Hello,

We supply motion units to machine builders, who fit them into their own presses, lifts and transfer stations. They are asking for an electric cylinder to replace air cylinders: a motor-driven rod that pushes, pulls and stops anywhere in its stroke to 0.1 mm. We expect to sell 500 a year.

It needs a 350 mm stroke at 500 mm/s, 718 N continuously and 1,500 N at peak, both ways. It must lift 30 kg vertically and hold it when the supply fails. The load runs on its own guides. If a lowered load runs past its end position at full speed, it must stop without metal striking metal. The controller needs a signal at both ends and one for home. We want 5,000 km of travel at the continuous force.

Our customers' cabinets hold drives for one motor, so please use it: 400 W, 200 V, 1.27 N m at 3,000 rpm, with brake, 135 mm long. Its flange is 60 mm square, with a 50 mm pilot 3 mm high, four 4.5 mm holes on a 70 mm circle, and a 14 mm shaft 30 mm long.

The unit hangs from its front face on existing ISO 15552 size 40 flanges: a 35 H11 bore and four M6 screws on a 38 mm square, with thread to at least 16 mm deep. Rod fittings have an M16 x 1.5 female thread and need 30 mm of stud.

Units stand in rows, so nothing may exceed 70 mm across the row. Leads leave on one side, within 130 mm of the axis. Retracted length is at most 900 mm, mass at most 6 kg. The air is dusty, but there is no washing down. Routine greasing must not need the unit taken off the machine.

We aim for about 900 euros complete, motor included.

Regards

**Design reasoning**

## What the rod has to do

- Speed: 500 mm/s at 3,000 rpm means 10 mm of travel a turn.
- Continuous thrust: 2π x 1.27 N m x 0.9 / 0.010 m = 718 N, if the screw is 90% efficient.
- Lifting: 30 kg x 9.81 = 294 N. Holding it asks 294 x 0.010 / 2π = 0.47 N m of a brake rated 1.27 N m.
- Peak: 1,500 N asks 1,500 x 0.010 / (2π x 0.9) = 2.65 N m. The motor can give about three times its rated torque, so the drive's current limit must hold the thrust to 1,500 N.

## Fitting the row, and choosing the screw

| Choice | Taken | Alternative | Why it loses |
|---|---|---|---|
| Motor position | In line, 781 mm long | Beside the barrel, with a belt | 60 + 53 = 113 mm across, against 70; turned out of the row, it still adds a belt and two pulleys to the price |
| Screw | Ball screw | Sliding screw, about 40% efficient | 2π x 1.27 x 0.4 / 0.010 = 319 N |
| Lead | 10 mm | 5 mm, or 20 mm | 250 mm/s, or 359 N |
| Thrust | Own bearing, coupling with end float | Motor's bearings | A wave washer preloads them; it would yield under 1,500 N |
| Barrel | Extruded profile | Milled from bar | Long bore and undercut slots to cut in every piece; the price aim rules it out |

A rolled 12 x 10 screw of class C7 allows about 0.05 mm of lead error in 300 mm. Over the stroke that is 0.06 mm; the other 0.04 must cover the nut's play and the screw's growth, 0.004 mm a degree. A ground one would grow as much, so the price aim decides against it.

## Keeping a thin screw straight

With the rod retracted, 395 mm of screw stands free beyond the nut. With a 10 mm core and a free tip, its critical speed is near 2,800 rpm, inside the working range. An acetal bush on the screw's tip therefore slides in the hollow rod. A supported tip raises the critical speed more than fourfold.

Pushing at full stroke puts about 390 mm of screw in compression, measured to the middle of the nut. Taken as free there, it would buckle near 1.6 kN, too close to the peak; but the piston guides the nut, which raises that about eightfold, to 13 kN.

## Where the thrust goes

When the rod pushes: nut, screw shoulder, spacer, inner ring, outer ring, bearing block, four screws, barrel, four screws, customer's bolts. When it pulls, the locknut and the gland take over, and the body's joints are pressed together.

- One sealed double-row angular contact bearing, 10 x 30 x 14, takes both directions. Life: (7,600 / (1.24 x 718))³ ≈ 620 million turns, or 6,200 km. The screw: (6,300 / 718)³ ≈ 675 million turns, or 6,750 km.
- A threaded gland clamps the outer ring. Two spacers and a locknut clamp the inner ring.
- The rod is 20 mm tube with a 14 mm bore. Its weakest section is the thread relief, 16.6 over 14 mm: 1,500 N / 62 mm² = 24 MPa.
- The body screws have long heads, themselves tapped M6. At the front these threads reach 16.5 mm under the face, so one screw holds the cap and takes the customer's bolt. At the rear they take the coupling housing's screws.

## Stopping the nut from turning the rod

Two acetal blocks on the piston run in grooves of the barrel's bore. At peak each takes 2,650 N mm / (2 x 21 mm) = 63 N. Two slit acetal rings carry the piston, and a sintered bronze bush in the cap carries the rod.

## Running past the end

The limits trip 1 mm outside the stroke and the rubber bumpers stand 8 mm outside it, leaving 7 mm. Load, rod and rotor inertia come to an estimated 48 kg. Lowered at 0.5 m/s, they slow at (1,500 − 31 x 9.81) / 48 = 25 m/s², with 31 kg for load and rod, and stop in 5 mm, plus 1 mm for 2 ms of delay. If that fails, the nut's flange meets the rear bumper on about 390 mm²: 3.8 MPa at a steady 1,500 N. An impact at full speed brings ½ x 48 x 0.5² = 6 J. Spread over the 4 mm before metal meets, that is 1,500 N on top of the weight, so the peak exceeds the rating; thicker bumpers must be worked out, then tested.

## Lining up motor and screw

The coupling housing has one 34 H7 bore right through, which centres the bearing block at one end and the adapter plate at the other. Dowels only clock the joints. A bought jaw coupling, 30 mm in diameter and rated 12.5 N m, sits inside.

## Pieces and how they are made

| Pieces | Material | Process | What it asks of the shape |
|---|---|---|---|
| Barrel | 6063-T6 | Extruded, broached, ends bored | Constant section, 0.4 mm die radii; slots and screw ports come free |
| Front cap, bearing block, coupling housing, adapter plate | 6061-T6 | Milled, anodised | Coaxial fits are cut in one set-up, or zeroed on a bore that was cut in it |
| Piston, magnet collar | 6061-T6 | Turned; piston also milled | Rod's seat and thread in one chucking |
| Rod, rod end | C45 | Turned; rod ground and chromed, end nickel plated | Thread reliefs |
| Gland, spacers | C45 | Turned; spacers ground | Clamping faces square to the axis |
| Sleeve screws | 42CrMo4 | Turned, tapped, broached | Socket above the thread |
| Wear rings, guide blocks, tip bush | Acetal | Turned or milled from stock | No mould to pay for at 500 to 1,000 a year |
| Bumpers | NBR | Die cut | Flat washers |

Motor, ball screw, thrust bearing, coupling, rod bush, wiper, magnet, switches, breathers and standard fasteners are bought.

## Signals, leads and air

A magnet ring on the piston trips three switches that lie flush in the barrel's slots: rear limit, home and front limit. Their leads run down the slots and through channels in block and housing, to one plug beside the motor's power plug. No cable crosses a moving joint.

A stroke draws in π/4 x 20² x 350 = 110 cm³ of air, through a flush sintered breather on the leads' side. With the rod retracted, its port lies over the nut's grease hole, so taking out the breather opens the way to the nut.

## Assembly and service

1. Seat the bearing in the block; fit gland and rear bumper.
2. Screw the piston to the ball nut, slide the screw's journal through the bearing, and tighten the locknut while holding the flats near the screw's tip.
3. Fit tip bush and rod. Tighten the rod's threads between the rod end's flats and the nut's, before the guide blocks are in their grooves.
4. Add barrel and cap, then coupling, housing and plate.
5. Slide the motor's shaft into the loose hub, bolt the motor on, and clamp the hub through a hole in the housing. A second breather closes it.

With the load propped, since the brake leaves with the motor, a motor is changed by the last step in reverse.

## Check against the brief

| Target | Verdict |
|---|---|
| 350 mm stroke, 500 mm/s | Met: 366 mm of travel between the bumpers; 3,000 rpm x 10 mm |
| 718 N continuous | Missed by calculation: 718 N before the friction of wiper and guides, so the rod gives less; how much is to be tested. Motor and speed are given, so before release the buyer must agree to 718 N at the screw. |
| 1,500 N peak, both ways | Met by calculation: 2.65 N m of the motor's 3.8, if the drive's current limit is set |
| Lift and hold 30 kg | Met: 294 N against 718 before friction; brake 1.27 N m against 0.47 |
| Stop without metal contact | To be tested: about 6 mm of the 7 available while the drive works; if the supply fails at that moment, the brake alone is too weak to stop the rod before the bumper, whose thickness is still to be settled |
| Signals at both ends and home | Met |
| Stop to 0.1 mm | Not shown: nut play and warming must be worked out, then tested; past 0.04 mm, it takes a preloaded nut or a correction in the drive |
| 5,000 km | Screw and bearing met by calculation; bushes, rings and guide blocks to be tested |
| Given motor, front flange, rod thread | Met: pilot 50, circle 70; boss 35 d11, M6 to 16.5 mm; stud M16 x 1.5, 30 mm |
| 70 mm across the row | Met: 60 mm |
| Leads within 130 mm | Met: 114 mm to the power plug's end |
| 900 mm retracted | Met: 781 mm |
| 6 kg | Met by estimate: 4.9 kg, or 5.3 kg by adding up the pieces; to be weighed |
| Dust | To be tested; wiper and sintered breathers fitted |
| Greasing in place | Met for the nut; the tip bush is greased only at assembly, and whether that lasts is to be tested |
| 900 euros | Not costed; quotes for all pieces must be added up before release. Served by the extrusion, the rolled screw, stock-cut plastics and double-duty screws |

Still open:

- The 1,500 N rating depends on a drive setting; without it the motor can push about 2,150 N. The buyer must be asked to have it set and locked in every customer's drive.
- In a full rear overrun the rod end's flats pass about 4 mm under the wiper's lip, which rides back up their 45° run-out. To keep dust out, the collar below the flats must grow by 8 mm, as the bumper can yield 4 mm more; that makes 789 mm retracted, plus what thicker bumpers add.
- The thin switch leads lie open where they cross the adapter plate and the motor; they need a cover, which isn't in the model yet.

design.py (build123d, millimetres) builds the pieces and their assembly, and ends with product, the parts list, where each made piece names the folder of its shop programs. Its other words: bodies: what moves as one, the first standing still; joins: how the copies of a body hold; joints: a tree, each at 0 in the pose drawn; stops: copies that meet at the end of a range; couples: gears, screws, belts and cables; cables: drawn only; order: each copy with the way it comes from, and how far; show: about six seconds of the product at work; stands: false if it is held, hung or bolted down; mounted: what a wall, door or bench holds; yearly: how many are made in a year; spec: the ratings, loads, sizes and flows of such a product; drives: what moves each axis; tools: tool points with their payload; unit: two parts of one bought reducer or screw; tolerances: datums, sizes and fits that matter, by piece. Part 1 of 2:

FILE: design.py
"""Inline servo rod cylinder, size 40: ball screw 12 x 10, stroke 350, motor 400 W with brake."""
import math

from build123d import *


# ---- Ratings
# Lowering the payload at 500 mm/s, the rod stops in 6 mm at the peak thrust, 2 ms of delay included; it has 7 mm from a limit's trip to the bumper.
STROKE, TRIP, SPARE = 350, 1, 8  # working stroke; overtravel to each limit switch and to each bumper
LEAD = 10
MOTOR_NM, MOTOR_RPM, EFFICIENCY = 1.27, 3000, 0.9
THRUST = round(2 * math.pi * MOTOR_NM * EFFICIENCY / LEAD * 1000)
PEAK_THRUST = 1500  # the cylinder's rating, set as the drive's current limit
PAYLOAD = 30

# ---- Lengths along the axis, from the motor's back
MOTOR_L, PLATE_L, HOUSING_L, BLOCK_L, BARREL_L, CAP_L, BOSS_L = 135, 17, 50, 23, 463, 26, 20
Z_PLATE = MOTOR_L
Z_HOUSING = Z_PLATE + PLATE_L
Z_BLOCK = Z_HOUSING + HOUSING_L
Z_BARREL = Z_BLOCK + BLOCK_L
Z_CAP = Z_BARREL + BARREL_L
Z_BOSS_END = Z_CAP + CAP_L + BOSS_L

# ---- Shop standards
LEAD_IN, EDGE, SHOULDER_EDGE = 0.5, 0.3, 0.2  # chamfers on seats and spigots; on other edges; on what bears on a narrow shoulder
PITCH = {2: 0.4, 2.5: 0.45, 3: 0.5, 4: 0.7, 5: 0.8, 6: 1}  # ISO coarse
CLEAR = {3: 3.4, 4: 4.5, 6: 6.6}
SINK = {3: 6, 4: 7.5, 6: 10.5}  # counterbores
HEAD = {2: (3.8, 1.5), 3: (5.5, 2.5), 4: (7, 3), 6: (10, 5)}  # ISO 4762: head, key
FINE = 1  # pitch of the fine threads
DOWEL_D, DOWEL_L, DOWEL_HOLE, DOWEL_PILOT, DOWEL_DRILL = 3, 8, 4.1, 2.8, 5  # m6 in H7, one at each joint face of the body
DOWEL_FREE = DOWEL_D + 0.1  # the hole for a dowel's free end: the spigot centres the joint, and the dowel only clocks it

# ---- Body; square, bolt pattern and boss are those of ISO 15552 size 40
BODY, CORNER, BOSS_D = 53, 5, 35 - 0.15  # the boss is 35 d11, for the H11 bore of a flange or foot
BOLT_SQUARE, BOLT = 38, 6
BORE = 40  # H9
SEAT_D, SEAT_L, SEAT_TAPER, SPIGOT_L = 41, 4, 1, 3  # H8, bored in each end of the barrel for the spigots of block and cap
REGISTER_D, REGISTER_L, REGISTER_PLAY = 34, 2.5, 0.01  # h7 in the coupling housing's H7 bore: they hold the motor in line with the screw
SPIGOT_D = SEAT_D - 0.04
DOWEL_AT = ((BODY + BORE) / 4, 0)
DOWEL_OPPOSITE = (-DOWEL_AT[0], 0)  # between block and housing

# ---- Barrel: an extruded cylinder profile, its bore and guide tracks sized together in one pull
SLOT_AT, SLOT_MOUTH = 11.5, 4.5  # switch slots, two a face
SLOT_W, SLOT_DEEP, SLOT_LIP = 6.5, 5, 1.5
SLOT_BAY = 2  # more room under the inner lip, where one switch's lead passes another switch
FLUTE_AT, FLUTE_W = 19, 3  # relief beside each corner
FLUTE_DEEP = 1
TRACK_W, TRACK_FLOOR = 8.2, 23  # two grooves in the bore for the guide blocks
DIE_R = 0.4
BARREL_TAP = 20
PORT, PORT_SINK_D, PORT_SINK, BREATHER_D, BREATHER_L = 5, 8, 1.2, 7.5, 5  # breather, flush on the leads' side; without it the port greases the nut

# ---- Sleeve screw: holds the barrel, and its head offers an M6 thread to 16.5 under the face (ISO 15552: 16 at least)
SLEEVE_D, SLEEVE_HEAD, SLEEVE_SHANK, SLEEVE_SEAT = 10, 20.5, 20, 21
SLEEVE_KEY, SLEEVE_SOCKET, SLEEVE_PILOT, SLEEVE_PILOT_L, SLEEVE_TAP, SLEEVE_DRILL = 6, 3.5, 6.1, 4.5, 16, 17.6
SLEEVE_NECK, SLEEVE_NECK_L = 4.6, 2

# ---- Thrust bearing 3200 A-2RS: two rows at 30 degrees, sealed and greased for life; it lasts 6200 km at the rated thrust
THRUST_BORE, THRUST_D, THRUST_W = 10, 30, 14
THRUST_BALL, THRUST_BALLS, THRUST_ROWS, THRUST_LANDS, THRUST_SEAL = 4.76, 8, (4.2, 9.8), (15.8, 24), (25, 0.3, 1)  # seal: outside, set back, thick

# ---- Bearing block; the gland is a ring nut, which runs in until it clamps the outer ring
SHOULDER_L, SHOULDER_D = 2, 25
Z_BEARING = Z_BLOCK + SHOULDER_L
Z_GLAND = Z_BEARING + THRUST_W
GLAND_THREAD, GLAND_TAP, GLAND_DRILL, GLAND_BORE = 32, 8, 9.5, 15
GLAND_L, GLAND_NOSE_D, GLAND_NOSE, GLAND_RELIEF = Z_BARREL + SPIGOT_L - Z_GLAND, THRUST_D - 0.2, 3.5, 1
GLAND_COLLAR_D, GLAND_COLLAR, GLAND_PCD, GLAND_PIN, GLAND_PIN_L = 18, 1, 24, 3, 4  # the collar centres the bumper; two holes take a pin spanner
SPACER_D, SPACER_L, SPACER_BORE = 14, 5.5, 10.05  # one on each side of the inner ring
LOCKNUT_D, LOCKNUT_AF, LOCKNUT_L = 18, 16, 8
Z_SPACER = Z_BEARING - SPACER_L
Z_SCREW = Z_GLAND + SPACER_L

# ---- Bumpers of NBR, 90 Shore A (outside, bore, thickness): each is backed by metal over its whole face, and stands 4 clear of it
BUMPER_PLAY, CAP_RECESS = 0.2, 1
REAR_BUMPER, FRONT_BUMPER = (30, GLAND_COLLAR_D + BUMPER_PLAY, 5), (37.8, 28, 5)
CAP_RECESS_D = FRONT_BUMPER[0] + BUMPER_PLAY
Z_REAR_BUMPER = Z_GLAND + GLAND_L
Z_FRONT_BUMPER = Z_CAP - SPIGOT_L + CAP_RECESS - FRONT_BUMPER[2]

# ---- Ball screw 12 x 10 and its nut, the flange trimmed to clear the bore and counterbored for the screws' heads
SCREW_D, SCREW_L = 12, 455  # drawn plain, without ball track and balls
JOURNAL_D, JOURNAL_L, JOURNAL_THREAD, DRIVE_D, DRIVE_L = THRUST_BORE - 0.005, 34.5, 11, 8, 12  # the bearing seat is h5, a push fit; the locknut clamps the ring
SCREW_FLATS, SCREW_FLATS_L, SCREW_FLATS_AT = 10, 8, 3  # beyond the nut's travel: a spanner holds the screw here against the locknut
TIP_D, TIP_L, CLIP_GROOVE, CLIP_SLOT, CLIP_T, CLIP_PLAY = 6, 18, 5, 0.75, 0.7, 0.2
TIP_BUSH_D, TIP_BUSH_L, TIP_BUSH_BORE, TIP_FLUTE, TIP_FLUTES = 13.8, 12, TIP_D + 0.05, 3, 4  # the screw's ground tip turns in the bush, which only slides in the rod
TIP_FLUTE_AT = 7.5
WASHER_D, WASHER_BORE, WASHER_T = 12, 6.4, 1.6
NUT_D, NUT_L, NUT_FLANGE, NUT_FLANGE_T, NUT_FLATS, NUT_PCD = 24, 32, 39, 10, 30, 32
NUT_BOLT, NUT_BOLT_L, NUT_SINK, NUT_TAP, NUT_ANGLES = 4, 16, 4.5, 12, (45, 135, 225, 315)
CLIP_AT = TIP_BUSH_L + WASHER_T + CLIP_PLAY
Z_TIP = Z_SCREW + SCREW_L
Z_PISTON = Z_REAR_BUMPER + REAR_BUMPER[2] + SPARE + NUT_FLANGE_T
PORT_AT = Z_PISTON - NUT_FLANGE_T / 2 - Z_BARREL  # over the nut's grease hole when the rod is retracted

# ---- Piston; its collar meets the front bumper and bears on a shoulder of the nose, so that no load reaches the magnet
PISTON_D, PISTON_L = 39.2, Z_FRONT_BUMPER - SPARE - STROKE - Z_PISTON
NUT_ROOM, ROD_SEAT = NUT_L + 4, 57
VENT_D, VENT_AT = 2.5, (NUT_L + NUT_ROOM) / 2  # lets the hollow rod breathe past the nut
RING_D, RING_BORE, RING_W, RING_GAP, RING_PLAY, RINGS_AT = 39.8, 36.8, 8, 2, 0.2, (16, 50)
GUIDE_W, GUIDE_L, GUIDE_H, GUIDE_AT, GUIDE_FLOOR, GUIDE_GRIP = 8, 22, 7, 37, 15.5, 0.06
MAGNET_D, MAGNET_BORE, MAGNET_T, MAGNET_PLAY = 38, 28, 4, 0.2
COLLAR_BORE, COLLAR_L, COLLAR_BOLT, COLLAR_BOLT_L = 24, 7, 3, 6
NOSE_D, MAGNET_SEAT = COLLAR_BORE - 0.1, MAGNET_BORE - 0.1
COLLAR_AT = PISTON_L - COLLAR_L
MAGNET_AT = COLLAR_AT - MAGNET_PLAY - MAGNET_T

# ---- Rod and rod end
ROD_D, ROD_OUT = 20, 2  # the tube ends just beyond the wiper's lip
ROD_GROUND, ROD_BORE = ROD_D - 0.07, 14  # f7 once chromed; the precision tube's bore is H10, and concentric within 0.1
ROD_THREAD, ROD_THREAD_L, ROD_NECK, NECK_L = 18, 20, 16.6, 2
STUB_D, STUB_L, STUB_NECK, ROD_TAP, ROD_DRILL = 16, 20, 14.6, 22, 26
END_D = ROD_D - 0.3  # only its thread centres the rod end, and the cap's bush passes over its collar onto the rod
END_L, FLATS, FLATS_L = 15, 17, 10  # the flats run out at 45 degrees, which the wiper's lip rides up
STUD_D, STUD_PITCH, STUD_L, STUD_NECK, STUD_NECK_L = 16, 1.5, 30, 13.8, 2.5
JAM_AF, JAM_T, JAM_AT = 24, 8, 4.5
Z_ROD = Z_PISTON + ROD_SEAT - ROD_THREAD_L
Z_ROD_END = Z_BOSS_END + ROD_OUT
ROD_L = Z_ROD_END - Z_ROD
Z_TOP = Z_ROD_END + END_L + STUD_L

# ---- Front cap's bush and wiper
BUSH_D, BUSH_L, BUSH_AT, BUSH_ENTRY, CAP_THROAT = 26, 25, 11, 27, 21
BUSH_GRIP = 0.04  # s7 in H7
WIPER_D, WIPER_W, WIPER_MOUTH, WIPER_L, WIPER_OUT = 28, 4, 26, 5, 1.5
WIPER_GRIP, WIPER_SQUEEZE = 0.4, 0.7  # on the diameter: the lip on the rod, the heel in its groove

# ---- Coupling housing and adapter plate
HOUSING_SINK, HOUSING_BOLT_L = 6.5, 55
PLATE_BORE, PLATE_RECESS = 31, 3.5
PLATE_BOLT, PLATE_BOLT_L, PLATE_PCD, PLATE_ANGLE, PLATE_SINK, PLATE_TAP = 4, 20, 42, -20, 8, 13
MOTOR_BOLT, MOTOR_BOLT_L, MOTOR_TAP = 4, 16, 12  # the bought flange takes no counterbores, so their low heads show in its corner notches

# ---- Jaw coupling, size 14, bought whole; keys to DIN 6885 (width, length, depth in shaft, depth in hub)
HUB_D, HUB_L, JAW_L, JAW_ROOT, JAW_ANGLE, JAW_LEAD_IN, SPIDER_L, HUB_GAP = 30, 11, 11.5, 17, 45, 1, 10, 13
SLIT_W, SLIT_END, END_FLOAT = 1, 11, 0.4  # the float keeps thrust off the motor's shaft
CLAMP_BOLT, CLAMP_BOLT_L, CLAMP_AT, CLAMP_SEAT = 3, 12, 10.5, 3.5
Z_SCREW_HUB = Z_SCREW - JOURNAL_L  # it stops on the screw's shoulder
Z_MOTOR_HUB = Z_SCREW_HUB - 2 * HUB_L - HUB_GAP
ACCESS_AT = Z_MOTOR_HUB + HUB_L / 2 - Z_HOUSING  # with the motor bolted on, its hub is clamped through this hole, which a second breather closes
MOTOR_KEY, SCREW_KEY = (5, 20, 3, 2.3), (2, 10, 1.2, 1)
KEY_GRIP = 0.02  # the shafts' keyways are P9

# ---- Servo motor: flange 60, pilot 50, bolt circle 70, shaft 14
FRAME, PILOT_D, PILOT_L, MOTOR_PCD, SHAFT_D, SHAFT_L = 60, 50, 3, 70, 14, 30
NOTCH_AT, NOTCH_R, NOTCH_EDGE = 20, 4, 2  # the corners are cut away for the mounting screws
BACK_L, BACK_D, Z_BRAKE, Z_STATOR, Z_SHIELD, Z_FLANGE = 3, 45, 22, 64, 127, 129
TIE_AT, TIE_BOLT, WINDOW_W, WINDOW_L = (-16, -26), 3, 7, 4
Z_REAR_WINDOW = (18, 23)
Z_MOTOR_KEY = MOTOR_L + SHAFT_L - MOTOR_KEY[1] / 2 - 1.5

# ---- Inside the motor
STACK_D, STACK_BORE, STACK_L, Z_STACK, STATOR_SLOTS, TOOTH_W, YOKE_D, TIP_RING, COIL_END = 49, 31, 45, 72, 12, 4, 44, 33.5, 4.5
ROTOR_D, ROTOR_CORE, ROTOR_BORE, POLES = 30, 25, 18, 10
MOTOR_BEARING, Z_MOTOR_BEARINGS = (15, 32, 9), (56, 122)  # 6002
SEAL_D, SEAL_L, WAVE_D, WAVE_BORE, WAVE_T, WAVE_L = 26, 6, 31.6, 26.4, 0.4, 1.6
BRAKE_ROOM, BRAKE_D, BRAKE_PCD, BRAKE_SHAFT, BRAKE_DISC, BRAKE_GAP = 48, 46, 40, 12, 33, 0.15
Z_MAGNET, Z_ARMATURE, Z_LINING, Z_BRAKE_PLATE, Z_BRAKE_WALL = 26, 43, 46, 49.5, 52
BRAKE_SPRING_D, BRAKE_SPRING_L = 4, 8
BRAKE_SQUARE, BRAKE_PLAY = 9, 0.04  # the disc slides on a square of the shaft, which carries its torque
ENCODER_ROOM, ENCODER_D, ENCODER_SHAFT, CODE_D, POST_PCD, BOARD_T = 50, 44, 8, 32, 39, 1.2
Z_FLOOR, Z_BOARD, Z_CODE, Z_ENCODER_BASE = 5, 11, 14.5, 23
DUCT_W, DUCT_AT, Z_DUCT, OUTLET_W, Z_OUTLET = 5, 26.5, 35, 16, (66, 74)
EARTH_AT, LUG_RING, LUG_TAIL, LUG_T, CORE_D, BRAKE_CORE_D = (5, 77.5), 5.2, 3.5, 0.5, 1.7, 1.2

# ---- The motor's lead covers, leads and plugs
HOOD_Z, HOOD_BASE, HOOD_H, HOOD_W, HOOD_TOP_W, HOOD_SLOPE, HOOD_WALL = (61, 93), 6, 12.5, 34, 24, 69, 2
HOOD_BOLT, HOOD_BOLT_AT, HOOD_SCALLOP = 2.5, (13.5, 80), 6
OUTLET_BOSS_H, OUTLET_BOSS_W, OUTLET_BOSS_R, DOME_D, DOME_H, Z_DOME = 7.5, 20, 3, 11, 3, 10
POWER_D, POWER_X, POWER_BEND, Z_POWER, POWER_SLEEVE, X_POWER_PLUG = 6.5, -34.5, 8, 103, (-60, -85), -90
SIGNAL_D, SIGNAL_KNEE, SIGNAL_SLOPE, Z_SIGNAL, SIGNAL_SLEEVE, X_SIGNAL_PLUG = 5, -57, 26, 26, (-59, -78), -84
POWER_BUNDLE, SIGNAL_BUNDLE, SHEATH_BACK, TIE_W = 4, 3, 4, 3  # the cores behind each plug are drawn as one
PLUG_PITCH, PLUG_L, PLUG_NOSE, PLUG_SILO, PLUG_RIB = 4.14, 14.5, 9.3, 3.4, 0.8  # Mini-Universal MATE-N-LOK
POWER_PLUG, SIGNAL_PLUG = (2, 3), (3, 3)  # rows, columns

# ---- Magnetic switches, flush in the slots on the leads' side; each trips when the magnet comes within its reach
SWITCH_REACH, HOME = 6, 5
Z_MAGNET_MIDDLE = Z_PISTON + MAGNET_AT + MAGNET_T / 2
SWITCHES = [(-SLOT_AT, Z_MAGNET_MIDDLE - TRIP - SWITCH_REACH), (SLOT_AT, Z_MAGNET_MIDDLE + HOME - SWITCH_REACH),
            (SLOT_AT, Z_MAGNET_MIDDLE + STROKE + TRIP + SWITCH_REACH)]  # (slot, middle) of rear limit, home and front limit
SWITCH_L, SWITCH_W, SWITCH_H, SWITCH_CAM = 22, SLOT_MOUTH - 0.3, SLOT_DEEP - 0.2, SLOT_MOUTH + 0.06

# ---- Their leads run down the slots, in channels of block and housing, and over the motor's flange to one plug beside the power plug
SWITCH_LEAD, SWITCH_BEND, SWITCH_PLUG, Y_SWITCH_PLUG = 2.6, 8, (2, 4), 20
CHANNEL_W, BLOCK_CHANNEL, HOUSING_CHANNEL = 6, SLOT_DEEP, 3
CHANNEL_AT = SLOT_AT - SLOT_W / 2 - SLOT_BAY + CHANNEL_W / 2

# ---- Turned outlines: (diameter, z, chamfer), up the outside and back down the bore
ROD_OUTLINE = [(ROD_THREAD, 0, 0.7), (ROD_THREAD, ROD_THREAD_L), (ROD_GROUND, ROD_THREAD_L, EDGE), (ROD_GROUND, ROD_L, EDGE),
               (STUB_D - FINE, ROD_L, 0.7), (STUB_D - FINE, ROD_L - ROD_DRILL), (ROD_BORE, ROD_L - ROD_DRILL), (ROD_BORE, 0, EDGE)]
ROD_END_OUTLINE = [(0, -STUB_L), (STUB_D, -STUB_L, 0.8), (STUB_D, 0), (END_D, 0, EDGE), (END_D, END_L, EDGE), (STUD_D, END_L),
                   (STUD_D, END_L + STUD_L, 1.1), (0, END_L + STUD_L)]
PISTON_OUTLINE = [(PISTON_D, 0, LEAD_IN), (PISTON_D, MAGNET_AT, 1), (MAGNET_SEAT, MAGNET_AT), (MAGNET_SEAT, COLLAR_AT, EDGE), (NOSE_D, COLLAR_AT), (NOSE_D, PISTON_L, LEAD_IN),
                  (ROD_D, PISTON_L, LEAD_IN), (ROD_D, ROD_SEAT), (ROD_THREAD - FINE, ROD_SEAT), (ROD_THREAD - FINE, NUT_ROOM), (NUT_D, NUT_ROOM), (NUT_D, 0, LEAD_IN)]
GLAND_OUTLINE = [(GLAND_NOSE_D, 0, EDGE), (GLAND_NOSE_D, GLAND_NOSE), (GLAND_THREAD, GLAND_NOSE, 0.7), (GLAND_THREAD, GLAND_L, 0.7), (GLAND_COLLAR_D, GLAND_L),
                 (GLAND_COLLAR_D, GLAND_L + GLAND_COLLAR, EDGE), (GLAND_BORE, GLAND_L + GLAND_COLLAR, EDGE), (GLAND_BORE, GLAND_RELIEF), (SHOULDER_D, GLAND_RELIEF), (SHOULDER_D, 0)]
BARREL_OUTLINE = [(BODY, 0), (BODY, BARREL_L), (SEAT_D, BARREL_L, LEAD_IN), (SEAT_D, BARREL_L - SEAT_L), (BORE, BARREL_L - SEAT_L - SEAT_TAPER),
                  (BORE, SEAT_L + SEAT_TAPER), (SEAT_D, SEAT_L), (SEAT_D, 0, LEAD_IN)]
SLEEVE_OUTLINE = [(0, -SLEEVE_SHANK), (BOLT, -SLEEVE_SHANK, 0.7), (BOLT, 0), (SLEEVE_D, 0, EDGE), (SLEEVE_D, SLEEVE_HEAD, LEAD_IN), (0, SLEEVE_HEAD)]

UP, DOWN = (Align.CENTER, Align.CENTER, Align.MIN), (Align.CENTER, Align.CENTER, Align.MAX)


# ---- Features that many pieces share

def tube_outline(d, bore, length, c=EDGE):
    return [(d, 0, c), (d, length, c), (bore, length, c), (bore, 0, c)]


def broken(outline):
    """The outline's points, with each chamfered corner as two."""
    points = []
    for k, (d, z, *c) in enumerate(outline):
        if not c or not c[0]:
            points.append((d, z))
            continue
        for other in (outline[k - 1], outline[(k + 1) % len(outline)]):
            share = c[0] / math.hypot((other[0] - d) / 2, other[1] - z)
            points.append((d + share * (other[0] - d), z + share * (other[1] - z)))
    return points


def half_section(outline):
    with BuildSketch(Plane.XZ) as section:
        Polygon(*[(d / 2, z) for d, z in broken(outline)], align=None)
    return section.sketch


def disc(d, z0, z1, mode=Mode.ADD):
    with Locations((0, 0, z0)):
        Cylinder(d / 2, z1 - z0, align=UP, mode=mode)


def bore(d, z0, z1):
    disc(d, z0, z1, Mode.SUBTRACT)


def groove(d, z0, z1, outside=BODY):
    revolve(half_section([(d, z0), (outside, z0), (outside, z1), (d, z1)]), axis=Axis.Z, mode=Mode.SUBTRACT)


def rims(part, *circles):
    """The round edges about the axis at the given (diameter, z)."""
    return [e for e in part.edges().filter_by(GeomType.CIRCLE) for d, z in circles
            if abs(e.radius - d / 2) < 1e-4 and (e.arc_center - Vector(0, 0, z)).length < 1e-4]


def on_top(z, spots):
    return Locations(*[(x, y, z) for x, y in spots])


def underneath(z, spots):
    return Locations(*[Location((x, y, z), (180, 0, 0)) for x, y in spots])


def hole(d, depth):
    Cylinder(d / 2, depth, align=DOWN, mode=Mode.SUBTRACT)


def lead_in(d, size):
    Cone(d / 2 - size, d / 2 + size, 2 * size, align=DOWN, mode=Mode.SUBTRACT)


def drill_depth(size, thread):
    return thread + 3 * PITCH[size]


def tapped_hole(size, thread):
    hole(size, thread)
    hole(size - PITCH[size], drill_depth(size, thread))


def sunk_hole(size, sink, through):
    hole(SINK[size], sink)
    hole(CLEAR[size], through)


def dowel_hole(d=DOWEL_D, drilled=DOWEL_DRILL):
    hole(d, DOWEL_HOLE)
    hole(DOWEL_PILOT, drilled)
    lead_in(d, EDGE)


def on_circle(d, angles):
    return [(d / 2 * math.cos(math.radians(a)), d / 2 * math.sin(math.radians(a))) for a in angles]


def four(x, y):
    return [(x, y), (-y, x), (-x, -y), (y, -x)]


BOLT_SPOTS = four(BOLT_SQUARE / 2, BOLT_SQUARE / 2)
GLAND_SPOTS = on_circle(GLAND_PCD, (0, 180))
NUT_SPOTS = on_circle(NUT_PCD, NUT_ANGLES)
PLATE_SPOTS = four(*on_circle(PLATE_PCD, [PLATE_ANGLE])[0])
MOTOR_SPOTS = four(*on_circle(MOTOR_PCD, [45])[0])
TIE_SPOTS, COVER_SPOTS = four(*TIE_AT), four(-TIE_AT[0], TIE_AT[1])
SPRING_SPOTS = on_circle(BRAKE_PCD, (30, 90, 150, 210, 270, 330))
BRAKE_SPOTS, POST_SPOTS = on_circle(BRAKE_PCD, (0, 120, 240)), on_circle(POST_PCD, (60, 150, 270))


def square(side, z=0):
    with BuildSketch(Plane.XY.offset(z)) as section:
        RectangleRounded(side, side, CORNER)
    return section.sketch


def port_hole():
    hole(PORT_SINK_D, PORT_SINK)
    hole(PORT, BODY / 2)


def lead_channels(deep, length):
    with Locations((-BODY / 2, CHANNEL_AT, 0), (-BODY / 2, -CHANNEL_AT, 0)):
        Box(2 * deep, CHANNEL_W, length, align=UP, mode=Mode.SUBTRACT)


# ---- The body

def bore_section(stock=0):
    """The bore and its two guide tracks, with that much left on each wall."""
    with BuildSketch() as section:
        Circle(BORE / 2 - stock)
        Rectangle(TRACK_W - 2 * stock, 2 * (TRACK_FLOOR - stock))
        fillet(section.vertices().filter_by(lambda v: abs(v.Y) > TRACK_W), DIE_R)
    return section.sketch


def barrel_section(stock=0):
    face, inside, middle = BODY / 2, bore_section(stock), SLOT_AT - SLOT_BAY / 2
    with BuildSketch() as section:
        RectangleRounded(BODY, BODY, CORNER)
        with PolarLocations(face, 4):
            with Locations((0, SLOT_AT), (0, -SLOT_AT)):
                Rectangle(2 * SLOT_DEEP, SLOT_MOUTH, mode=Mode.SUBTRACT)
            with Locations((-SLOT_LIP, middle), (-SLOT_LIP, -middle)):
                Rectangle(SLOT_DEEP - SLOT_LIP, SLOT_W + SLOT_BAY, align=(Align.MAX, Align.CENTER), mode=Mode.SUBTRACT)
            with Locations((0, FLUTE_AT), (0, -FLUTE_AT)):
                Rectangle(2 * FLUTE_DEEP, FLUTE_W, mode=Mode.SUBTRACT)
        fillet(section.vertices().filter_by(lambda v: min(abs(v.X), abs(v.Y)) < face - CORNER - 0.1), DIE_R)
        add(inside, mode=Mode.SUBTRACT)
        with Locations(*BOLT_SPOTS):
            Circle((BOLT - PITCH[BOLT]) / 2, mode=Mode.SUBTRACT)  # screw ports, at the tap's core size
    return section.sketch


def make_barrel():
    with BuildPart() as barrel:
        extrude(barrel_section(), amount=BARREL_L)
        for end, z, dowel in ((on_top, BARREL_L, DOWEL_D), (underneath, 0, DOWEL_FREE)):
            with end(z, [(0, 0)]):
                hole(SEAT_D, SEAT_L)
                lead_in(SEAT_D, LEAD_IN)
                with Locations((0, 0, -SEAT_L)):
                    Cone(BORE - SEAT_D / 2, SEAT_D / 2, 2 * SEAT_TAPER, align=DOWN, mode=Mode.SUBTRACT)  # leads the wear rings into the bore
            with end(z, BOLT_SPOTS):
                hole(BOLT, BARREL_TAP)
            with end(z, [DOWEL_AT]):
                dowel_hole(dowel, DOWEL_HOLE)
        with Locations(Location((-BODY / 2, 0, PORT_AT), (0, -90, 0))):
            port_hole()
    return barrel.part


def make_front_cap():
    end, recess = CAP_L + BOSS_L, CAP_RECESS - SPIGOT_L
    with BuildPart() as cap:
        extrude(square(BODY), amount=CAP_L)
        disc(BOSS_D, CAP_L, end)
        disc(SPIGOT_D, -SPIGOT_L, 0)
        bore(CAP_RECESS_D, -SPIGOT_L, recess)
        bore(BUSH_ENTRY, recess, BUSH_AT)
        bore(BUSH_D, BUSH_AT, BUSH_AT + BUSH_L)
        bore(CAP_THROAT, BUSH_AT + BUSH_L, end)
        bore(WIPER_MOUTH, end - WIPER_L, end)
        bore(WIPER_D, end - WIPER_L, end - WIPER_L + WIPER_W)
        chamfer(rims(cap, (SPIGOT_D, -SPIGOT_L), (BUSH_ENTRY, recess)), LEAD_IN)
        chamfer(rims(cap, (CAP_RECESS_D, -SPIGOT_L), (BOSS_D, end), (WIPER_MOUTH, end), (BUSH_D, BUSH_AT)), EDGE)
        with on_top(CAP_L, BOLT_SPOTS):
            sunk_hole(BOLT, SLEEVE_SEAT, CAP_L)
        with underneath(0, [DOWEL_AT]):
            dowel_hole(DOWEL_FREE)
    return cap.part


def make_bearing_block():
    top, register = BLOCK_L + SPIGOT_L, REGISTER_D - REGISTER_PLAY
    with BuildPart() as block:
        extrude(square(BODY), amount=BLOCK_L)
        disc(SPIGOT_D, BLOCK_L, top)
        disc(register, -REGISTER_L, 0)
        bore(THRUST_D, SHOULDER_L, top)
        bore(SHOULDER_D, -REGISTER_L, SHOULDER_L)
        bore(GLAND_THREAD - FINE, top - GLAND_DRILL, top)
        bore(GLAND_THREAD, top - GLAND_TAP, top)
        chamfer(rims(block, (SPIGOT_D, top), (register, -REGISTER_L), (SHOULDER_D, -REGISTER_L)), LEAD_IN)
        chamfer(rims(block, (GLAND_THREAD, top), (THRUST_D, top - GLAND_DRILL)), EDGE)
        with underneath(0, BOLT_SPOTS):
            sunk_hole(BOLT, SLEEVE_SEAT, BLOCK_L)
        lead_channels(BLOCK_CHANNEL, BLOCK_L)
        with on_top(BLOCK_L, [DOWEL_AT]):
            dowel_hole()
        with underneath(0, [DOWEL_OPPOSITE]):
            dowel_hole()
    return block.part


def make_coupling_housing():
    with BuildPart() as housing:
        extrude(square(BODY), amount=HOUSING_L)
        bore(REGISTER_D, 0, HOUSING_L)
        chamfer(rims(housing, (REGISTER_D, 0), (REGISTER_D, HOUSING_L)), LEAD_IN)
        with underneath(0, BOLT_SPOTS):
            sunk_hole(BOLT, HOUSING_SINK, HOUSING_L)
        with underneath(0, PLATE_SPOTS):
            tapped_hole(PLATE_BOLT, PLATE_TAP)
        with Locations(Location((BODY / 2, CLAMP_AT, ACCESS_AT), (0, 90, 0))):
            port_hole()
        lead_channels(HOUSING_CHANNEL, HOUSING_L)
        with on_top(HOUSING_L, [DOWEL_OPPOSITE]):
            dowel_hole(DOWEL_FREE)
        with underneath(0, [DOWEL_AT]):
            dowel_hole()
    return housing.part


def make_adapter_plate():
    top, register = PLATE_L + REGISTER_L, REGISTER_D - REGISTER_PLAY
    with BuildPart() as plate:
        extrude(square(FRAME), amount=PLATE_L)
        disc(register, PLATE_L, top)
        bore(PILOT_D, 0, PLATE_RECESS)
        bore(PLATE_BORE, PLATE_RECESS, top)
        chamfer(rims(plate, (register, top), (PILOT_D, 0), (PLATE_BORE, PLATE_RECESS)), LEAD_IN)
        with underneath(0, PLATE_SPOTS):
            sunk_hole(PLATE_BOLT, PLATE_SINK, PLATE_L)
        with underneath(0, MOTOR_SPOTS):
            tapped_hole(MOTOR_BOLT, MOTOR_TAP)
        with on_top(PLATE_L, [DOWEL_AT]):
            dowel_hole(DOWEL_FREE)
    return plate.part


def make_sleeve_screw():
    with BuildPart() as screw:
        revolve(half_section(SLEEVE_OUTLINE), axis=Axis.Z)
        groove(SLEEVE_NECK, -SLEEVE_NECK_L, 0)
        with Locations((0, 0, SLEEVE_HEAD)):
            hole(SLEEVE_PILOT, SLEEVE_PILOT_L)
            hole(BOLT, SLEEVE_TAP)
            hole(BOLT - PITCH[BOLT], SLEEVE_DRILL)
        with BuildSketch(Plane.XY.offset(SLEEVE_HEAD)):
            RegularPolygon(SLEEVE_KEY / 2, 6, major_radius=False)
        extrude(amount=-SLEEVE_SOCKET, mode=Mode.SUBTRACT)
    return screw.part


def make_gland():
    with BuildPart() as gland:
        revolve(half_section(GLAND_OUTLINE), axis=Axis.Z)
        with on_top(GLAND_L, GLAND_SPOTS):
            hole(GLAND_PIN, GLAND_PIN_L)
    return gland.part


def make_ring(d, inside, length, c=EDGE):
    with BuildPart() as ring:
        revolve(half_section(tube_outline(d, inside, length, c)), axis=Axis.Z)
    return ring.part


def make_rear_bumper():
    return make_ring(*REAR_BUMPER, 0)


def make_front_bumper():
    return make_ring(*FRONT_BUMPER, 0)


# ---- What slides

def make_piston():
    with BuildPart() as piston:
        revolve(half_section(PISTON_OUTLINE), axis=Axis.Z)
        bore(ROD_THREAD, NUT_ROOM, ROD_SEAT)
        for z in RINGS_AT:
            groove(RING_BORE, z, z + RING_W + RING_PLAY)
        for side in (1, -1):
            with BuildSketch(Plane((side * GUIDE_FLOOR, 0, GUIDE_AT), x_dir=(0, 0, 1), z_dir=(side, 0, 0))):
                SlotOverall(GUIDE_L, GUIDE_W)
            extrude(amount=GUIDE_H, mode=Mode.SUBTRACT)
        with underneath(0, NUT_SPOTS):
            tapped_hole(NUT_BOLT, NUT_TAP)
        with Locations(Location((0, PISTON_D / 2, VENT_AT), (-90, 0, 0))):
            hole(VENT_D, PISTON_D / 2)
    return piston.part


def make_wear_ring():
    with BuildPart() as ring:
        revolve(half_section(tube_outline(RING_D, RING_BORE, RING_W)), axis=Axis.Z)
        with Locations((0, RING_D / 2, 0)):
            Box(RING_GAP, RING_D / 2, RING_W, align=UP, mode=Mode.SUBTRACT)  # it springs open over the piston
    return ring.part


def make_guide_block():
    with BuildPart() as block:
        with BuildSketch():
            SlotOverall(GUIDE_L + GUIDE_GRIP, GUIDE_W + GUIDE_GRIP)
        extrude(amount=GUIDE_H)
        chamfer(block.edges().group_by(Axis.Z)[0] + block.edges().group_by(Axis.Z)[-1], EDGE)
    return block.part


def make_magnet_collar():
    with BuildPart() as collar:
        revolve(half_section(tube_outline(MAGNET_D, COLLAR_BORE, COLLAR_L)), axis=Axis.Z)
        with Locations(Location((MAGNET_D / 2, 0, COLLAR_L / 2), (0, 90, 0))):
            hole(COLLAR_BOLT, MAGNET_D / 2)
    return collar.part


def make_rod():
    with BuildPart() as rod:
        revolve(half_section(ROD_OUTLINE), axis=Axis.Z)
        groove(ROD_NECK, ROD_THREAD_L - NECK_L, ROD_THREAD_L)
        bore(STUB_D, ROD_L - ROD_TAP, ROD_L)
    return rod.part


def make_rod_end():
    foot = END_L - FLATS_L
    with BuildPart() as end:
        revolve(half_section(ROD_END_OUTLINE), axis=Axis.Z)
        groove(STUB_NECK, -NECK_L, 0)
        groove(STUD_NECK, END_L, END_L + STUD_NECK_L)
        with BuildSketch(Plane.YZ):
            Polygon((FLATS / 2, END_L), (FLATS / 2, foot), (FLATS / 2 + foot, 0), (FLATS / 2 + foot, END_L), align=None)  # spanner flats
            mirror(about=Plane.YZ)
        extrude(amount=ROD_D, both=True, mode=Mode.SUBTRACT)
    return end.part


# ---- What turns

def make_spacer():
    return make_ring(SPACER_D, SPACER_BORE, SPACER_L, SHOULDER_EDGE)


def make_tip_bush():
    with BuildPart() as bush:
        revolve(half_section(tube_outline(TIP_BUSH_D, TIP_BUSH_BORE, TIP_BUSH_L, LEAD_IN)), axis=Axis.Z)
        with PolarLocations(TIP_FLUTE_AT, TIP_FLUTES):
            bore(TIP_FLUTE, 0, TIP_BUSH_L)  # lets air and grease pass inside the rod
    return bush.part


# ---- Bought drive parts

def sector(inside, outside, angle, middles, z):
    with BuildSketch(Plane.XY.offset(z)) as sectors:
        for middle in middles:
            Polygon((0, 0), *on_circle(2 * outside, (middle - angle / 2, middle + angle / 2)), align=None)
        Circle(outside / 2, mode=Mode.INTERSECT)
        Circle(inside / 2, mode=Mode.SUBTRACT)
    return sectors.sketch


def make_hub(shaft, key, mouth):
    with BuildPart() as hub:
        disc(HUB_D, 0, HUB_L)
        extrude(sector(JAW_ROOT, HUB_D, JAW_ANGLE, (0, 180), HUB_L), amount=JAW_L)
        chamfer(hub.edges().group_by(Axis.Z)[-1].filter_by(GeomType.LINE), JAW_LEAD_IN)
        bore(shaft, 0, HUB_L)
        chamfer(rims(hub, (HUB_D, 0)), LEAD_IN)
        chamfer(rims(hub, (shaft, 0)), mouth)
        Box(shaft / 2 + key[3], key[0], HUB_L, align=(Align.MIN, Align.CENTER, Align.MIN), mode=Mode.SUBTRACT)
        with Locations((0, -SLIT_END, 0)):
            Box(SLIT_W, HUB_D, HUB_L, align=(Align.CENTER, Align.MIN, Align.MIN), mode=Mode.SUBTRACT)
        with Locations(Location((HUB_D / 2, CLAMP_AT, HUB_L / 2), (0, 90, 0))):
            hole(CLEAR[CLAMP_BOLT], HUB_D / 2)
            hole(CLAMP_BOLT, HUB_D)
        with BuildSketch(Plane.YZ.offset(CLAMP_SEAT)):
            SlotCenterPoint((HUB_D / 2, HUB_L / 2), (CLAMP_AT, HUB_L / 2), SINK[CLAMP_BOLT])  # pocket for the screw's head
        extrude(amount=HUB_D, mode=Mode.SUBTRACT)
    return hub.part


def make_motor_hub():
    return make_hub(SHAFT_D, MOTOR_KEY, LEAD_IN)


def make_screw_hub():
    return make_hub(DRIVE_D, SCREW_KEY, SHOULDER_EDGE)


def keyway_floor(shaft, key, z):
    return Plane((shaft / 2 - key[2], 0, z), x_dir=(0, 0, 1), z_dir=(1, 0, 0))


def keyway_section(shaft, key, z):
    with BuildSketch(keyway_floor(shaft, key, z)) as section:
        SlotOverall(key[1], key[0] - KEY_GRIP)
    return section.sketch


def make_ball_screw():
    tail, clip, seat = -JOURNAL_L - DRIVE_L, SCREW_L + CLIP_AT, JOURNAL_THREAD - JOURNAL_L
    with BuildPart() as screw:
        revolve(half_section([(0, tail), (DRIVE_D, tail, LEAD_IN), (DRIVE_D, -JOURNAL_L), (THRUST_BORE, -JOURNAL_L, LEAD_IN), (THRUST_BORE, seat), (JOURNAL_D, seat), (JOURNAL_D, 0),
                              (SCREW_D, 0), (SCREW_D, SCREW_L, EDGE), (TIP_D, SCREW_L), (TIP_D, SCREW_L + TIP_L, LEAD_IN), (0, SCREW_L + TIP_L)]), axis=Axis.Z)
        groove(CLIP_GROOVE, clip, clip + CLIP_SLOT)
        extrude(keyway_section(DRIVE_D, SCREW_KEY, tail + DRIVE_L / 2), amount=DRIVE_D, mode=Mode.SUBTRACT)
        with Locations((0, 0, SCREW_L - SCREW_FLATS_AT)), PolarLocations((SCREW_FLATS + SCREW_D) / 2, 2):
            Box(SCREW_D, SCREW_D, SCREW_FLATS_L, align=DOWN, mode=Mode.SUBTRACT)
    return screw.part


def make_ball_nut():
    with BuildPart() as nut:
        disc(NUT_FLANGE, -NUT_FLANGE_T, 0)
        Box(NUT_FLANGE, NUT_FLATS, NUT_FLANGE_T, align=DOWN, mode=Mode.INTERSECT)
        disc(NUT_D - 0.02, 0, NUT_L)
        chamfer(rims(nut, (NUT_D - 0.02, NUT_L)), 0.8)
        bore(SCREW_D, -NUT_FLANGE_T, NUT_L)
        bore(SCREW_D + 4, -NUT_FLANGE_T, 1 - NUT_FLANGE_T)  # end deflectors and wipers
        bore(SCREW_D + 4, NUT_L - 1, NUT_L)
        with underneath(-NUT_FLANGE_T, NUT_SPOTS):
            hole(CLEAR[NUT_BOLT], NUT_FLANGE_T)
        with BuildSketch(Plane.XY.offset(-NUT_FLANGE_T)):
            for rim, spot in zip(on_circle(NUT_FLANGE, NUT_ANGLES), NUT_SPOTS):
                SlotCenterPoint(rim, spot, SINK[NUT_BOLT])  # counterbores, open to the rim
        extrude(amount=NUT_SINK, mode=Mode.SUBTRACT)
        with Locations(Location((NUT_FLANGE / 2, 0, -NUT_FLANGE_T / 2), (0, 90, 0))):
            hole(3, NUT_FLANGE / 2)  # grease hole
    return nut.part


def bearing_sizes(inside, d):
    """Ball circle, ball diameter, and the rings' shoulder diameters."""
    middle, room = (d + inside) / 2, (d - inside) / 2
    return middle, 0.56 * room, middle - 0.36 * room, middle + 0.36 * room


def make_inner_ring(inside, d, width):
    # The balls are drawn as one with the ring, and the cage is left out
    middle, ball, shoulder, _ = bearing_sizes(inside, d)
    with BuildPart() as ring:
        revolve(half_section([(shoulder, 0), (shoulder, width), (inside, width, EDGE), (inside, 0, EDGE)]), axis=Axis.Z)
        with Locations((0, 0, width / 2)), PolarLocations(middle / 2, 9, 20):
            Sphere(ball / 2, rotation=(0, 90, 0))
    return ring.part


def make_outer_ring(inside, d, width):
    middle, ball, _, shoulder = bearing_sizes(inside, d)
    with BuildPart() as ring:
        revolve(half_section([(d, 0, EDGE), (d, width, EDGE), (shoulder, width), (shoulder, 0)]), axis=Axis.Z)
        with Locations((0, 0, width / 2)):
            Torus(middle / 2, ball / 2 + 0.02, mode=Mode.SUBTRACT)
    return ring.part


def make_thrust_inner_ring():
    with BuildPart() as ring:
        revolve(half_section([(THRUST_LANDS[0], 0), (THRUST_LANDS[0], THRUST_W), (THRUST_BORE, THRUST_W, LEAD_IN), (THRUST_BORE, 0, LEAD_IN)]), axis=Axis.Z)
        with Locations(*[(0, 0, z) for z in THRUST_ROWS]), PolarLocations((THRUST_BORE + THRUST_D) / 4, THRUST_BALLS, 20):
            Sphere(THRUST_BALL / 2, rotation=(0, 90, 0))
    return ring.part


def make_thrust_outer_ring():
    seal_d, back, thick = THRUST_SEAL
    with BuildPart() as ring:
        revolve(half_section([(THRUST_D, 0, LEAD_IN), (THRUST_D, THRUST_W, LEAD_IN), (THRUST_LANDS[1], THRUST_W), (THRUST_LANDS[1], 0)]), axis=Axis.Z)
        with Locations(*[(0, 0, z) for z in THRUST_ROWS]):
            Torus((THRUST_BORE + THRUST_D) / 4, THRUST_BALL / 2 + 0.02, mode=Mode.SUBTRACT)
        bore(seal_d, 0, back + thick)
        bore(seal_d, THRUST_W - back - thick, THRUST_W)
    return ring.part


def make_thrust_seals():
    seal_d, back, thick = THRUST_SEAL
    with BuildPart() as seals:
        for z in (back, THRUST_W - back - thick):
            disc(seal_d, z, z + thick)
        bore(THRUST_LANDS[0], 0, THRUST_W)
    return seals.part


def make_locknut():
    with BuildPart() as nut:
        revolve(half_section(tube_outline(LOCKNUT_D, THRUST_BORE, LOCKNUT_L)), axis=Axis.Z)
        Box(LOCKNUT_D, LOCKNUT_AF, LOCKNUT_L, align=UP, mode=Mode.INTERSECT)
        with BuildSketch(Plane((LOCKNUT_D / 2, 0, LOCKNUT_L / 2), z_dir=(1, 0, 0))):
            RegularPolygon(0.75, 6, major_radius=False)  # its own locking screw
        extrude(amount=-2, mode=Mode.SUBTRACT)
    return nut.part


def make_spider():
    pip = (HUB_GAP - SPIDER_L - END_FLOAT) / 2
    with BuildPart() as spider:
        disc(HUB_D - 0.5, 0, SPIDER_L)
        extrude(sector(JAW_ROOT - 0.4, HUB_D, JAW_ANGLE - 0.2, (0, 90, 180, 270), 0), amount=SPIDER_L, mode=Mode.SUBTRACT)
        bore(JAW_ROOT / 2, 0, SPIDER_L)
        with PolarLocations((HUB_D + JAW_ROOT) / 4, 4, 45):
            disc(2.5, -pip, SPIDER_L + pip)  # pips keep the hubs apart
    return spider.part


def make_key(key):
    with BuildPart() as part:
        with BuildSketch():
            SlotOverall(key[1], key[0])
        extrude(amount=key[0])
        chamfer(part.edges().group_by(Axis.Z)[0] + part.edges().group_by(Axis.Z)[-1], 0.2)
    return part.part


def make_wiper():
    lip, heel = WIPER_L + WIPER_OUT, WIPER_D + WIPER_SQUEEZE
    with BuildPart() as wiper:
        revolve(half_section([(heel, 0, LEAD_IN), (heel, WIPER_W), (WIPER_MOUTH - 0.5, WIPER_W), (WIPER_MOUTH - 0.5, WIPER_L), (ROD_D + 2.5, WIPER_L), (ROD_D + 1.2, lip),
                              (ROD_D - WIPER_GRIP, lip), (ROD_D + 1.5, WIPER_L / 2), (ROD_D + 1.5, 0)]), axis=Axis.Z)
    return wiper.part


def make_switch():
    """It drops in through the slot's mouth; the slot's floor is at x = 0."""
    with BuildPart() as switch:
        Box(SWITCH_H, SWITCH_W, SWITCH_L, align=(Align.MIN, Align.CENTER, Align.CENTER))
        with Locations(Location((0, 0, SWITCH_L / 3), (0, 90, 0))):
            Cylinder(SWITCH_CAM / 2, SWITCH_H, align=UP)  # clamping cam
        with BuildSketch(Plane((SWITCH_H, 0, SWITCH_L / 3), z_dir=(1, 0, 0))):
            RegularPolygon(0.75, 6, major_radius=False)
        extrude(amount=-2, mode=Mode.SUBTRACT)
        with Locations(Location((SWITCH_H, 0, -SWITCH_L / 3), (0, 90, 0))):
            hole(1.5, 0.4)  # lamp
    return switch.part


def make_breather():
    with BuildPart() as plug:
        revolve(half_section([*shank(PORT, BREATHER_L), (BREATHER_D, 0), (BREATHER_D, PORT_SINK, EDGE), (0, PORT_SINK)]), axis=Axis.Z)
        bore(PORT / 2, -BREATHER_L, -1)
        with Locations((0, 0, PORT_SINK)):
            Box(BREATHER_D, 0.8, PORT_SINK / 2, align=DOWN, mode=Mode.SUBTRACT)
    return plug.part


# ---- Standard fasteners

def shank(d, length):
    return [(0, -length), (d, -length, 0.1 * d), (d, 0)]


def hexagon(across, z):
    with BuildSketch(Plane.XY.offset(z)) as section:
        RegularPolygon(across / 2, 6, major_radius=False)
    return section.sketch


def make_cap_screw(d, length):
    head, key = HEAD[d]
    with BuildPart() as screw:
        revolve(half_section([*shank(d, length), (head, 0), (head, d, 0.1 * d), (0, d)]), axis=Axis.Z)
        extrude(hexagon(key, d), amount=-0.55 * d, mode=Mode.SUBTRACT)
    return screw.part


def make_button_screw(d, length):
    head, high = 1.9 * d, 0.55 * d
    with BuildPart() as screw:
        revolve(half_section([*shank(d, length), (head, 0), (head, 0.15 * high), (0.9 * head, 0.4 * high), (0.7 * head, 0.75 * high), (0.42 * head, high), (0, high)]), axis=Axis.Z)
        extrude(hexagon(2.5, high), amount=-0.6 * high, mode=Mode.SUBTRACT)
    return screw.part


def make_pan_screw(d, length):
    head, high = 1.85 * d, 0.8 * d
    with BuildPart() as screw:
        revolve(half_section([*shank(d, length), (head, 0), (head, high), (0, high)]), axis=Axis.Z)
        fillet(rims(screw, (head, high)), 0.5 * high)
        with Locations((0, 0, high)), PolarLocations(0, 2, 0, 180):
            Box(d, 0.22 * d, 0.55 * high, align=DOWN, mode=Mode.SUBTRACT)
    return screw.part


def make_set_screw(d, length):
    with BuildPart() as screw:
        revolve(half_section([*shank(d, length), (0, 0)]), axis=Axis.Z)
        extrude(hexagon(d / 2, 0), amount=-0.4 * length, mode=Mode.SUBTRACT)
    return screw.part


def make_dowel():
    with BuildPart() as pin:
        revolve(half_section([(0, 0), (DOWEL_D, 0, EDGE), (DOWEL_D, DOWEL_L, EDGE), (0, DOWEL_L)]), axis=Axis.Z)
    return pin.part


def make_jam_nut():
    with BuildPart() as nut:
        extrude(hexagon(JAM_AF, 0), amount=JAM_T)
        revolve(half_section([(STUD_D, 0), (JAM_AF - 0.4, 0), (JAM_AF + 4.4, 1.4), (JAM_AF + 4.4, JAM_T - 1.4), (JAM_AF - 0.4, JAM_T), (STUD_D, JAM_T)]), axis=Axis.Z, mode=Mode.INTERSECT)
    return nut.part


def make_clip():
    with BuildPart() as clip:
        with BuildSketch():
            Circle(5.5)
            Circle(CLIP_GROOVE / 2, mode=Mode.SUBTRACT)
            Polygon((0, 0), (6, -4), (6, 4), align=None, mode=Mode.SUBTRACT)
            with Locations(*on_circle(CLIP_GROOVE, (120, 240))):
                Circle(1.3, mode=Mode.SUBTRACT)
        extrude(amount=CLIP_T)
    return clip.part


# ---- The servo motor, bought whole; its pieces share one origin, the middle of its back

def frame_section(z):
    with BuildSketch(Plane.XY.offset(z)) as section:
        Rectangle(FRAME, FRAME)
        with GridLocations(2 * NOTCH_AT + FRAME, 2 * NOTCH_AT + FRAME, 2, 2):
            RectangleRounded(FRAME, FRAME, NOTCH_R, mode=Mode.SUBTRACT)
        fillet(section.vertices().filter_by(lambda v: max(abs(v.X), abs(v.Y)) > FRAME / 2 - 0.1), NOTCH_EDGE)
    return section.sketch

def windows(z, to_corner=False):
    """Pockets for the tie screws' heads, one open to each face."""
    with BuildSketch(Plane.XY.offset(z)) as pockets:
        with PolarLocations(0, 4), Locations(TIE_AT):
            Circle(WINDOW_W / 2)
            Rectangle(WINDOW_W, WINDOW_W, align=(Align.CENTER, Align.MAX))
            if to_corner:
                Rectangle(WINDOW_W, WINDOW_W, align=(Align.MAX, Align.CENTER))
                Rectangle(WINDOW_W, WINDOW_W, align=(Align.MAX, Align.MAX))
    return pockets.sketch


def duct(z0, z1):
    """The way of the brake's leads, inside the wall."""
    with Locations((-DUCT_AT + 1, 0, z0)):
        Box(DUCT_W + 1, DUCT_W, z1 - z0, align=UP, mode=Mode.SUBTRACT)


def make_motor_flange():
    seat, end = Z_MOTOR_BEARINGS[1], MOTOR_L + PILOT_L
    with BuildPart() as flange:
        extrude(frame_section(Z_SHIELD), amount=Z_FLANGE - Z_SHIELD)
        extrude(square(FRAME, Z_FLANGE), amount=MOTOR_L - Z_FLANGE)
        disc(PILOT_D - 0.02, MOTOR_L, end)
        chamfer(rims(flange, (PILOT_D - 0.02, end)), LEAD_IN)
        disc(STACK_D, Z_SHIELD - 2, Z_SHIELD)
        disc(MOTOR_BEARING[1] + 5, seat, Z_SHIELD)
        bore(MOTOR_BEARING[1], seat, seat + MOTOR_BEARING[2])
        bore(SEAL_D - 2, seat, end)
        bore(SEAL_D, end - SEAL_L, end)
        groove(SEAL_D + 6, MOTOR_L, end, PILOT_D - 6)
        extrude(windows(MOTOR_L), amount=-WINDOW_L, mode=Mode.SUBTRACT)
        with on_top(MOTOR_L, TIE_SPOTS):
            hole(CLEAR[TIE_BOLT], MOTOR_L - Z_SHIELD)
        with underneath(Z_FLANGE, MOTOR_SPOTS):
            hole(CLEAR[MOTOR_BOLT], MOTOR_L - Z_FLANGE)
    return flange.part


def at_hood_screws(x):
    return [Location((x, side * HOOD_BOLT_AT[0], HOOD_BOLT_AT[1]), (0, -90, 0)) for side in (1, -1)]


def make_motor_housing():
    with BuildPart() as housing:
        extrude(frame_section(Z_STATOR), amount=Z_SHIELD - Z_STATOR)
        bore(STACK_D, Z_STATOR, Z_SHIELD)
        with on_top(Z_SHIELD, TIE_SPOTS):
            hole(TIE_BOLT, 12)
        with underneath(Z_STATOR, TIE_SPOTS):
            hole(TIE_BOLT, 12)
        with Locations((-FRAME / 2, 0, Z_OUTLET[0])):
            Box(FRAME / 3, OUTLET_W, Z_OUTLET[1] - Z_OUTLET[0], align=UP, mode=Mode.SUBTRACT)
        duct(Z_STATOR, Z_OUTLET[0])
        with Locations(*at_hood_screws(-FRAME / 2), Location((-FRAME / 2, *EARTH_AT), (0, -90, 0))):
            hole(HOOD_BOLT, 5)
    return housing.part


def coil_slots(z):
    with BuildSketch(Plane.XY.offset(z)) as slots:
        Circle(YOKE_D / 2)
        Circle(TIP_RING / 2, mode=Mode.SUBTRACT)
        with PolarLocations(YOKE_D / 2, STATOR_SLOTS):
            Rectangle(YOKE_D - TIP_RING + 2, TOOTH_W, mode=Mode.SUBTRACT)
    return slots.sketch


def make_motor_stator():
    with BuildPart() as stack:
        disc(STACK_D, Z_STACK, Z_STACK + STACK_L)
        bore(STACK_BORE, Z_STACK, Z_STACK + STACK_L)
        extrude(coil_slots(Z_STACK), amount=STACK_L, mode=Mode.SUBTRACT)
        with Locations((0, 0, Z_STACK)), PolarLocations(STACK_BORE / 2, STATOR_SLOTS, 180 / STATOR_SLOTS):
            Box(4, 1.5, STACK_L, align=UP, mode=Mode.SUBTRACT)  # slot mouths
    return stack.part


def make_motor_windings():
    with BuildPart() as coils:
        extrude(coil_slots(Z_STACK), amount=STACK_L)
        for z, way in ((Z_STACK, -1), (Z_STACK + STACK_L, 1)):
            revolve(half_section([(TIP_RING, z), (YOKE_D, z), (YOKE_D, z + way * COIL_END, 1.5), (TIP_RING, z + way * COIL_END, 1.5)]), axis=Axis.Z)
    return coils.part


def make_motor_rotor():
    with BuildPart() as rotor:
        disc(ROTOR_D, Z_STACK, Z_STACK + STACK_L)
        bore(ROTOR_BORE, Z_STACK, Z_STACK + STACK_L)
        with Locations((0, 0, Z_STACK)), PolarLocations(ROTOR_D / 2, POLES):
            Box(ROTOR_D - ROTOR_CORE, 1, STACK_L, align=UP, mode=Mode.SUBTRACT)  # between the magnets
    return rotor.part


def make_motor_shaft():
    (seat, _, width), (rear, front), end = MOTOR_BEARING, Z_MOTOR_BEARINGS, MOTOR_L + SHAFT_L
    with BuildPart() as shaft:
        revolve(half_section([(0, Z_CODE), (ENCODER_SHAFT, Z_CODE), (ENCODER_SHAFT, Z_MAGNET), (BRAKE_SHAFT, Z_MAGNET), (BRAKE_SHAFT, rear), (seat, rear), (seat, rear + width),
                              (ROTOR_BORE, rear + width), (ROTOR_BORE, front), (seat, front), (seat, MOTOR_L + PILOT_L), (SHAFT_D, MOTOR_L + PILOT_L), (SHAFT_D, end, LEAD_IN), (0, end)]), axis=Axis.Z)
        extrude(keyway_section(SHAFT_D, MOTOR_KEY, Z_MOTOR_KEY), amount=SHAFT_D, mode=Mode.SUBTRACT)
        with Locations((0, 0, Z_MAGNET)), PolarLocations((BRAKE_SQUARE + BRAKE_SHAFT) / 2, 4):
            Box(BRAKE_SHAFT, BRAKE_SHAFT, Z_BRAKE_WALL - Z_MAGNET, align=UP, mode=Mode.SUBTRACT)
    return shaft.part


def make_motor_seal():
    top, shaft = MOTOR_L + PILOT_L, MOTOR_BEARING[0]
    low = top - SEAL_L
    with BuildPart() as seal:
        revolve(half_section([(SEAL_D, low), (SEAL_D, top, LEAD_IN), (shaft + 3, top), (shaft + 2.5, top - 2), (shaft, low + 2), (shaft + 3, low + 0.5), (shaft + 4.5, low + 1),
                              (shaft + 4.5, top - 1.5), (SEAL_D - 3, top - 1.5), (SEAL_D - 3, low)]), axis=Axis.Z)
    return seal.part


def make_motor_wave_washer():
    rise = (WAVE_L - WAVE_T) / 2
    middle = Z_MOTOR_BEARINGS[0] - WAVE_L + rise
    edges = [Edge.make_spline([(*on_circle(d, [a])[0], middle + rise * math.cos(math.radians(3 * a))) for a in range(0, 360, 10)], periodic=True) for d in (WAVE_BORE, WAVE_D)]
    with BuildPart() as washer:
        extrude(Face.make_surface_from_curves(*edges), amount=WAVE_T, dir=(0, 0, 1))
    return washer.part


def make_brake_housing():
    top = Z_STATOR + 2
    with BuildPart() as housing:
        extrude(frame_section(Z_BRAKE), amount=Z_STATOR - Z_BRAKE)
        disc(STACK_D, Z_STATOR, top)
        bore(BRAKE_ROOM, Z_BRAKE, Z_BRAKE_WALL)
        bore(SEAL_D - 2, Z_BRAKE_WALL, top)
        bore(MOTOR_BEARING[1], Z_MOTOR_BEARINGS[0] - WAVE_L, top)
        extrude(windows(Z_BRAKE, to_corner=True), amount=Z_REAR_WINDOW[1] - Z_BRAKE, mode=Mode.SUBTRACT)
        with underneath(Z_BRAKE, TIE_SPOTS):
            hole(CLEAR[TIE_BOLT], Z_STATOR - Z_BRAKE)
        with underneath(Z_BRAKE, COVER_SPOTS):
            hole(TIE_BOLT, 9)
        with underneath(Z_BRAKE_WALL, BRAKE_SPOTS):
            hole(TIE_BOLT, 9)
        duct(Z_DUCT - DUCT_W / 2, top)
    return housing.part


def make_brake_magnet():
    face = Z_ARMATURE - BRAKE_GAP
    with BuildPart() as magnet:
        disc(BRAKE_D, Z_MAGNET, face)
        with on_top(0, BRAKE_SPOTS):
            disc(5, face, Z_BRAKE_PLATE)  # sleeves that guide the armature
        disc(BRAKE_D, Z_BRAKE_PLATE, Z_BRAKE_WALL)
        bore(BRAKE_SHAFT + 2, Z_MAGNET, Z_BRAKE_WALL)
        groove(BRAKE_SHAFT + 8, Z_MAGNET + 4, face, BRAKE_DISC)
        with underneath(Z_MAGNET, BRAKE_SPOTS):
            hole(CLEAR[TIE_BOLT], Z_BRAKE_WALL - Z_MAGNET)
        with on_top(face, SPRING_SPOTS):
            hole(BRAKE_SPRING_D + 0.3, BRAKE_SPRING_L - BRAKE_GAP)
        with Locations(Location((-BRAKE_D / 2, 0, Z_DUCT), (0, -90, 0))):
            hole(3 * BRAKE_CORE_D, (BRAKE_D - BRAKE_DISC) / 2 + 1)
    return magnet.part


def make_brake_coil():
    with BuildPart() as coil:
        disc(BRAKE_DISC, Z_MAGNET + 4, Z_ARMATURE - 1)
        bore(BRAKE_SHAFT + 8, Z_MAGNET + 4, Z_ARMATURE - 1)
    return coil.part


def make_brake_springs():
    with BuildPart() as springs:
        with on_top(0, SPRING_SPOTS):
            disc(BRAKE_SPRING_D, Z_ARMATURE - BRAKE_SPRING_L, Z_ARMATURE)
            bore(BRAKE_SPRING_D - 1.2, Z_ARMATURE - BRAKE_SPRING_L, Z_ARMATURE)
    return springs.part


def make_brake_armature():
    with BuildPart() as plate:
        disc(BRAKE_D, Z_ARMATURE, Z_LINING - 0.05)
        bore(BRAKE_SHAFT + 4, Z_ARMATURE, Z_LINING)
        with on_top(Z_LINING, BRAKE_SPOTS):
            hole(5.1, Z_LINING - Z_ARMATURE)
    return plate.part


def make_brake_disc():
    with BuildPart() as lining:
        disc(BRAKE_DISC, Z_LINING, Z_BRAKE_PLATE - 0.05)
        with BuildSketch(Plane.XY.offset(Z_LINING)):
            Circle((BRAKE_SHAFT + BRAKE_PLAY) / 2)
            Rectangle(BRAKE_SQUARE + BRAKE_PLAY, BRAKE_SQUARE + BRAKE_PLAY, mode=Mode.INTERSECT)
        extrude(amount=Z_BRAKE_PLATE - Z_LINING, mode=Mode.SUBTRACT)
    return lining.part
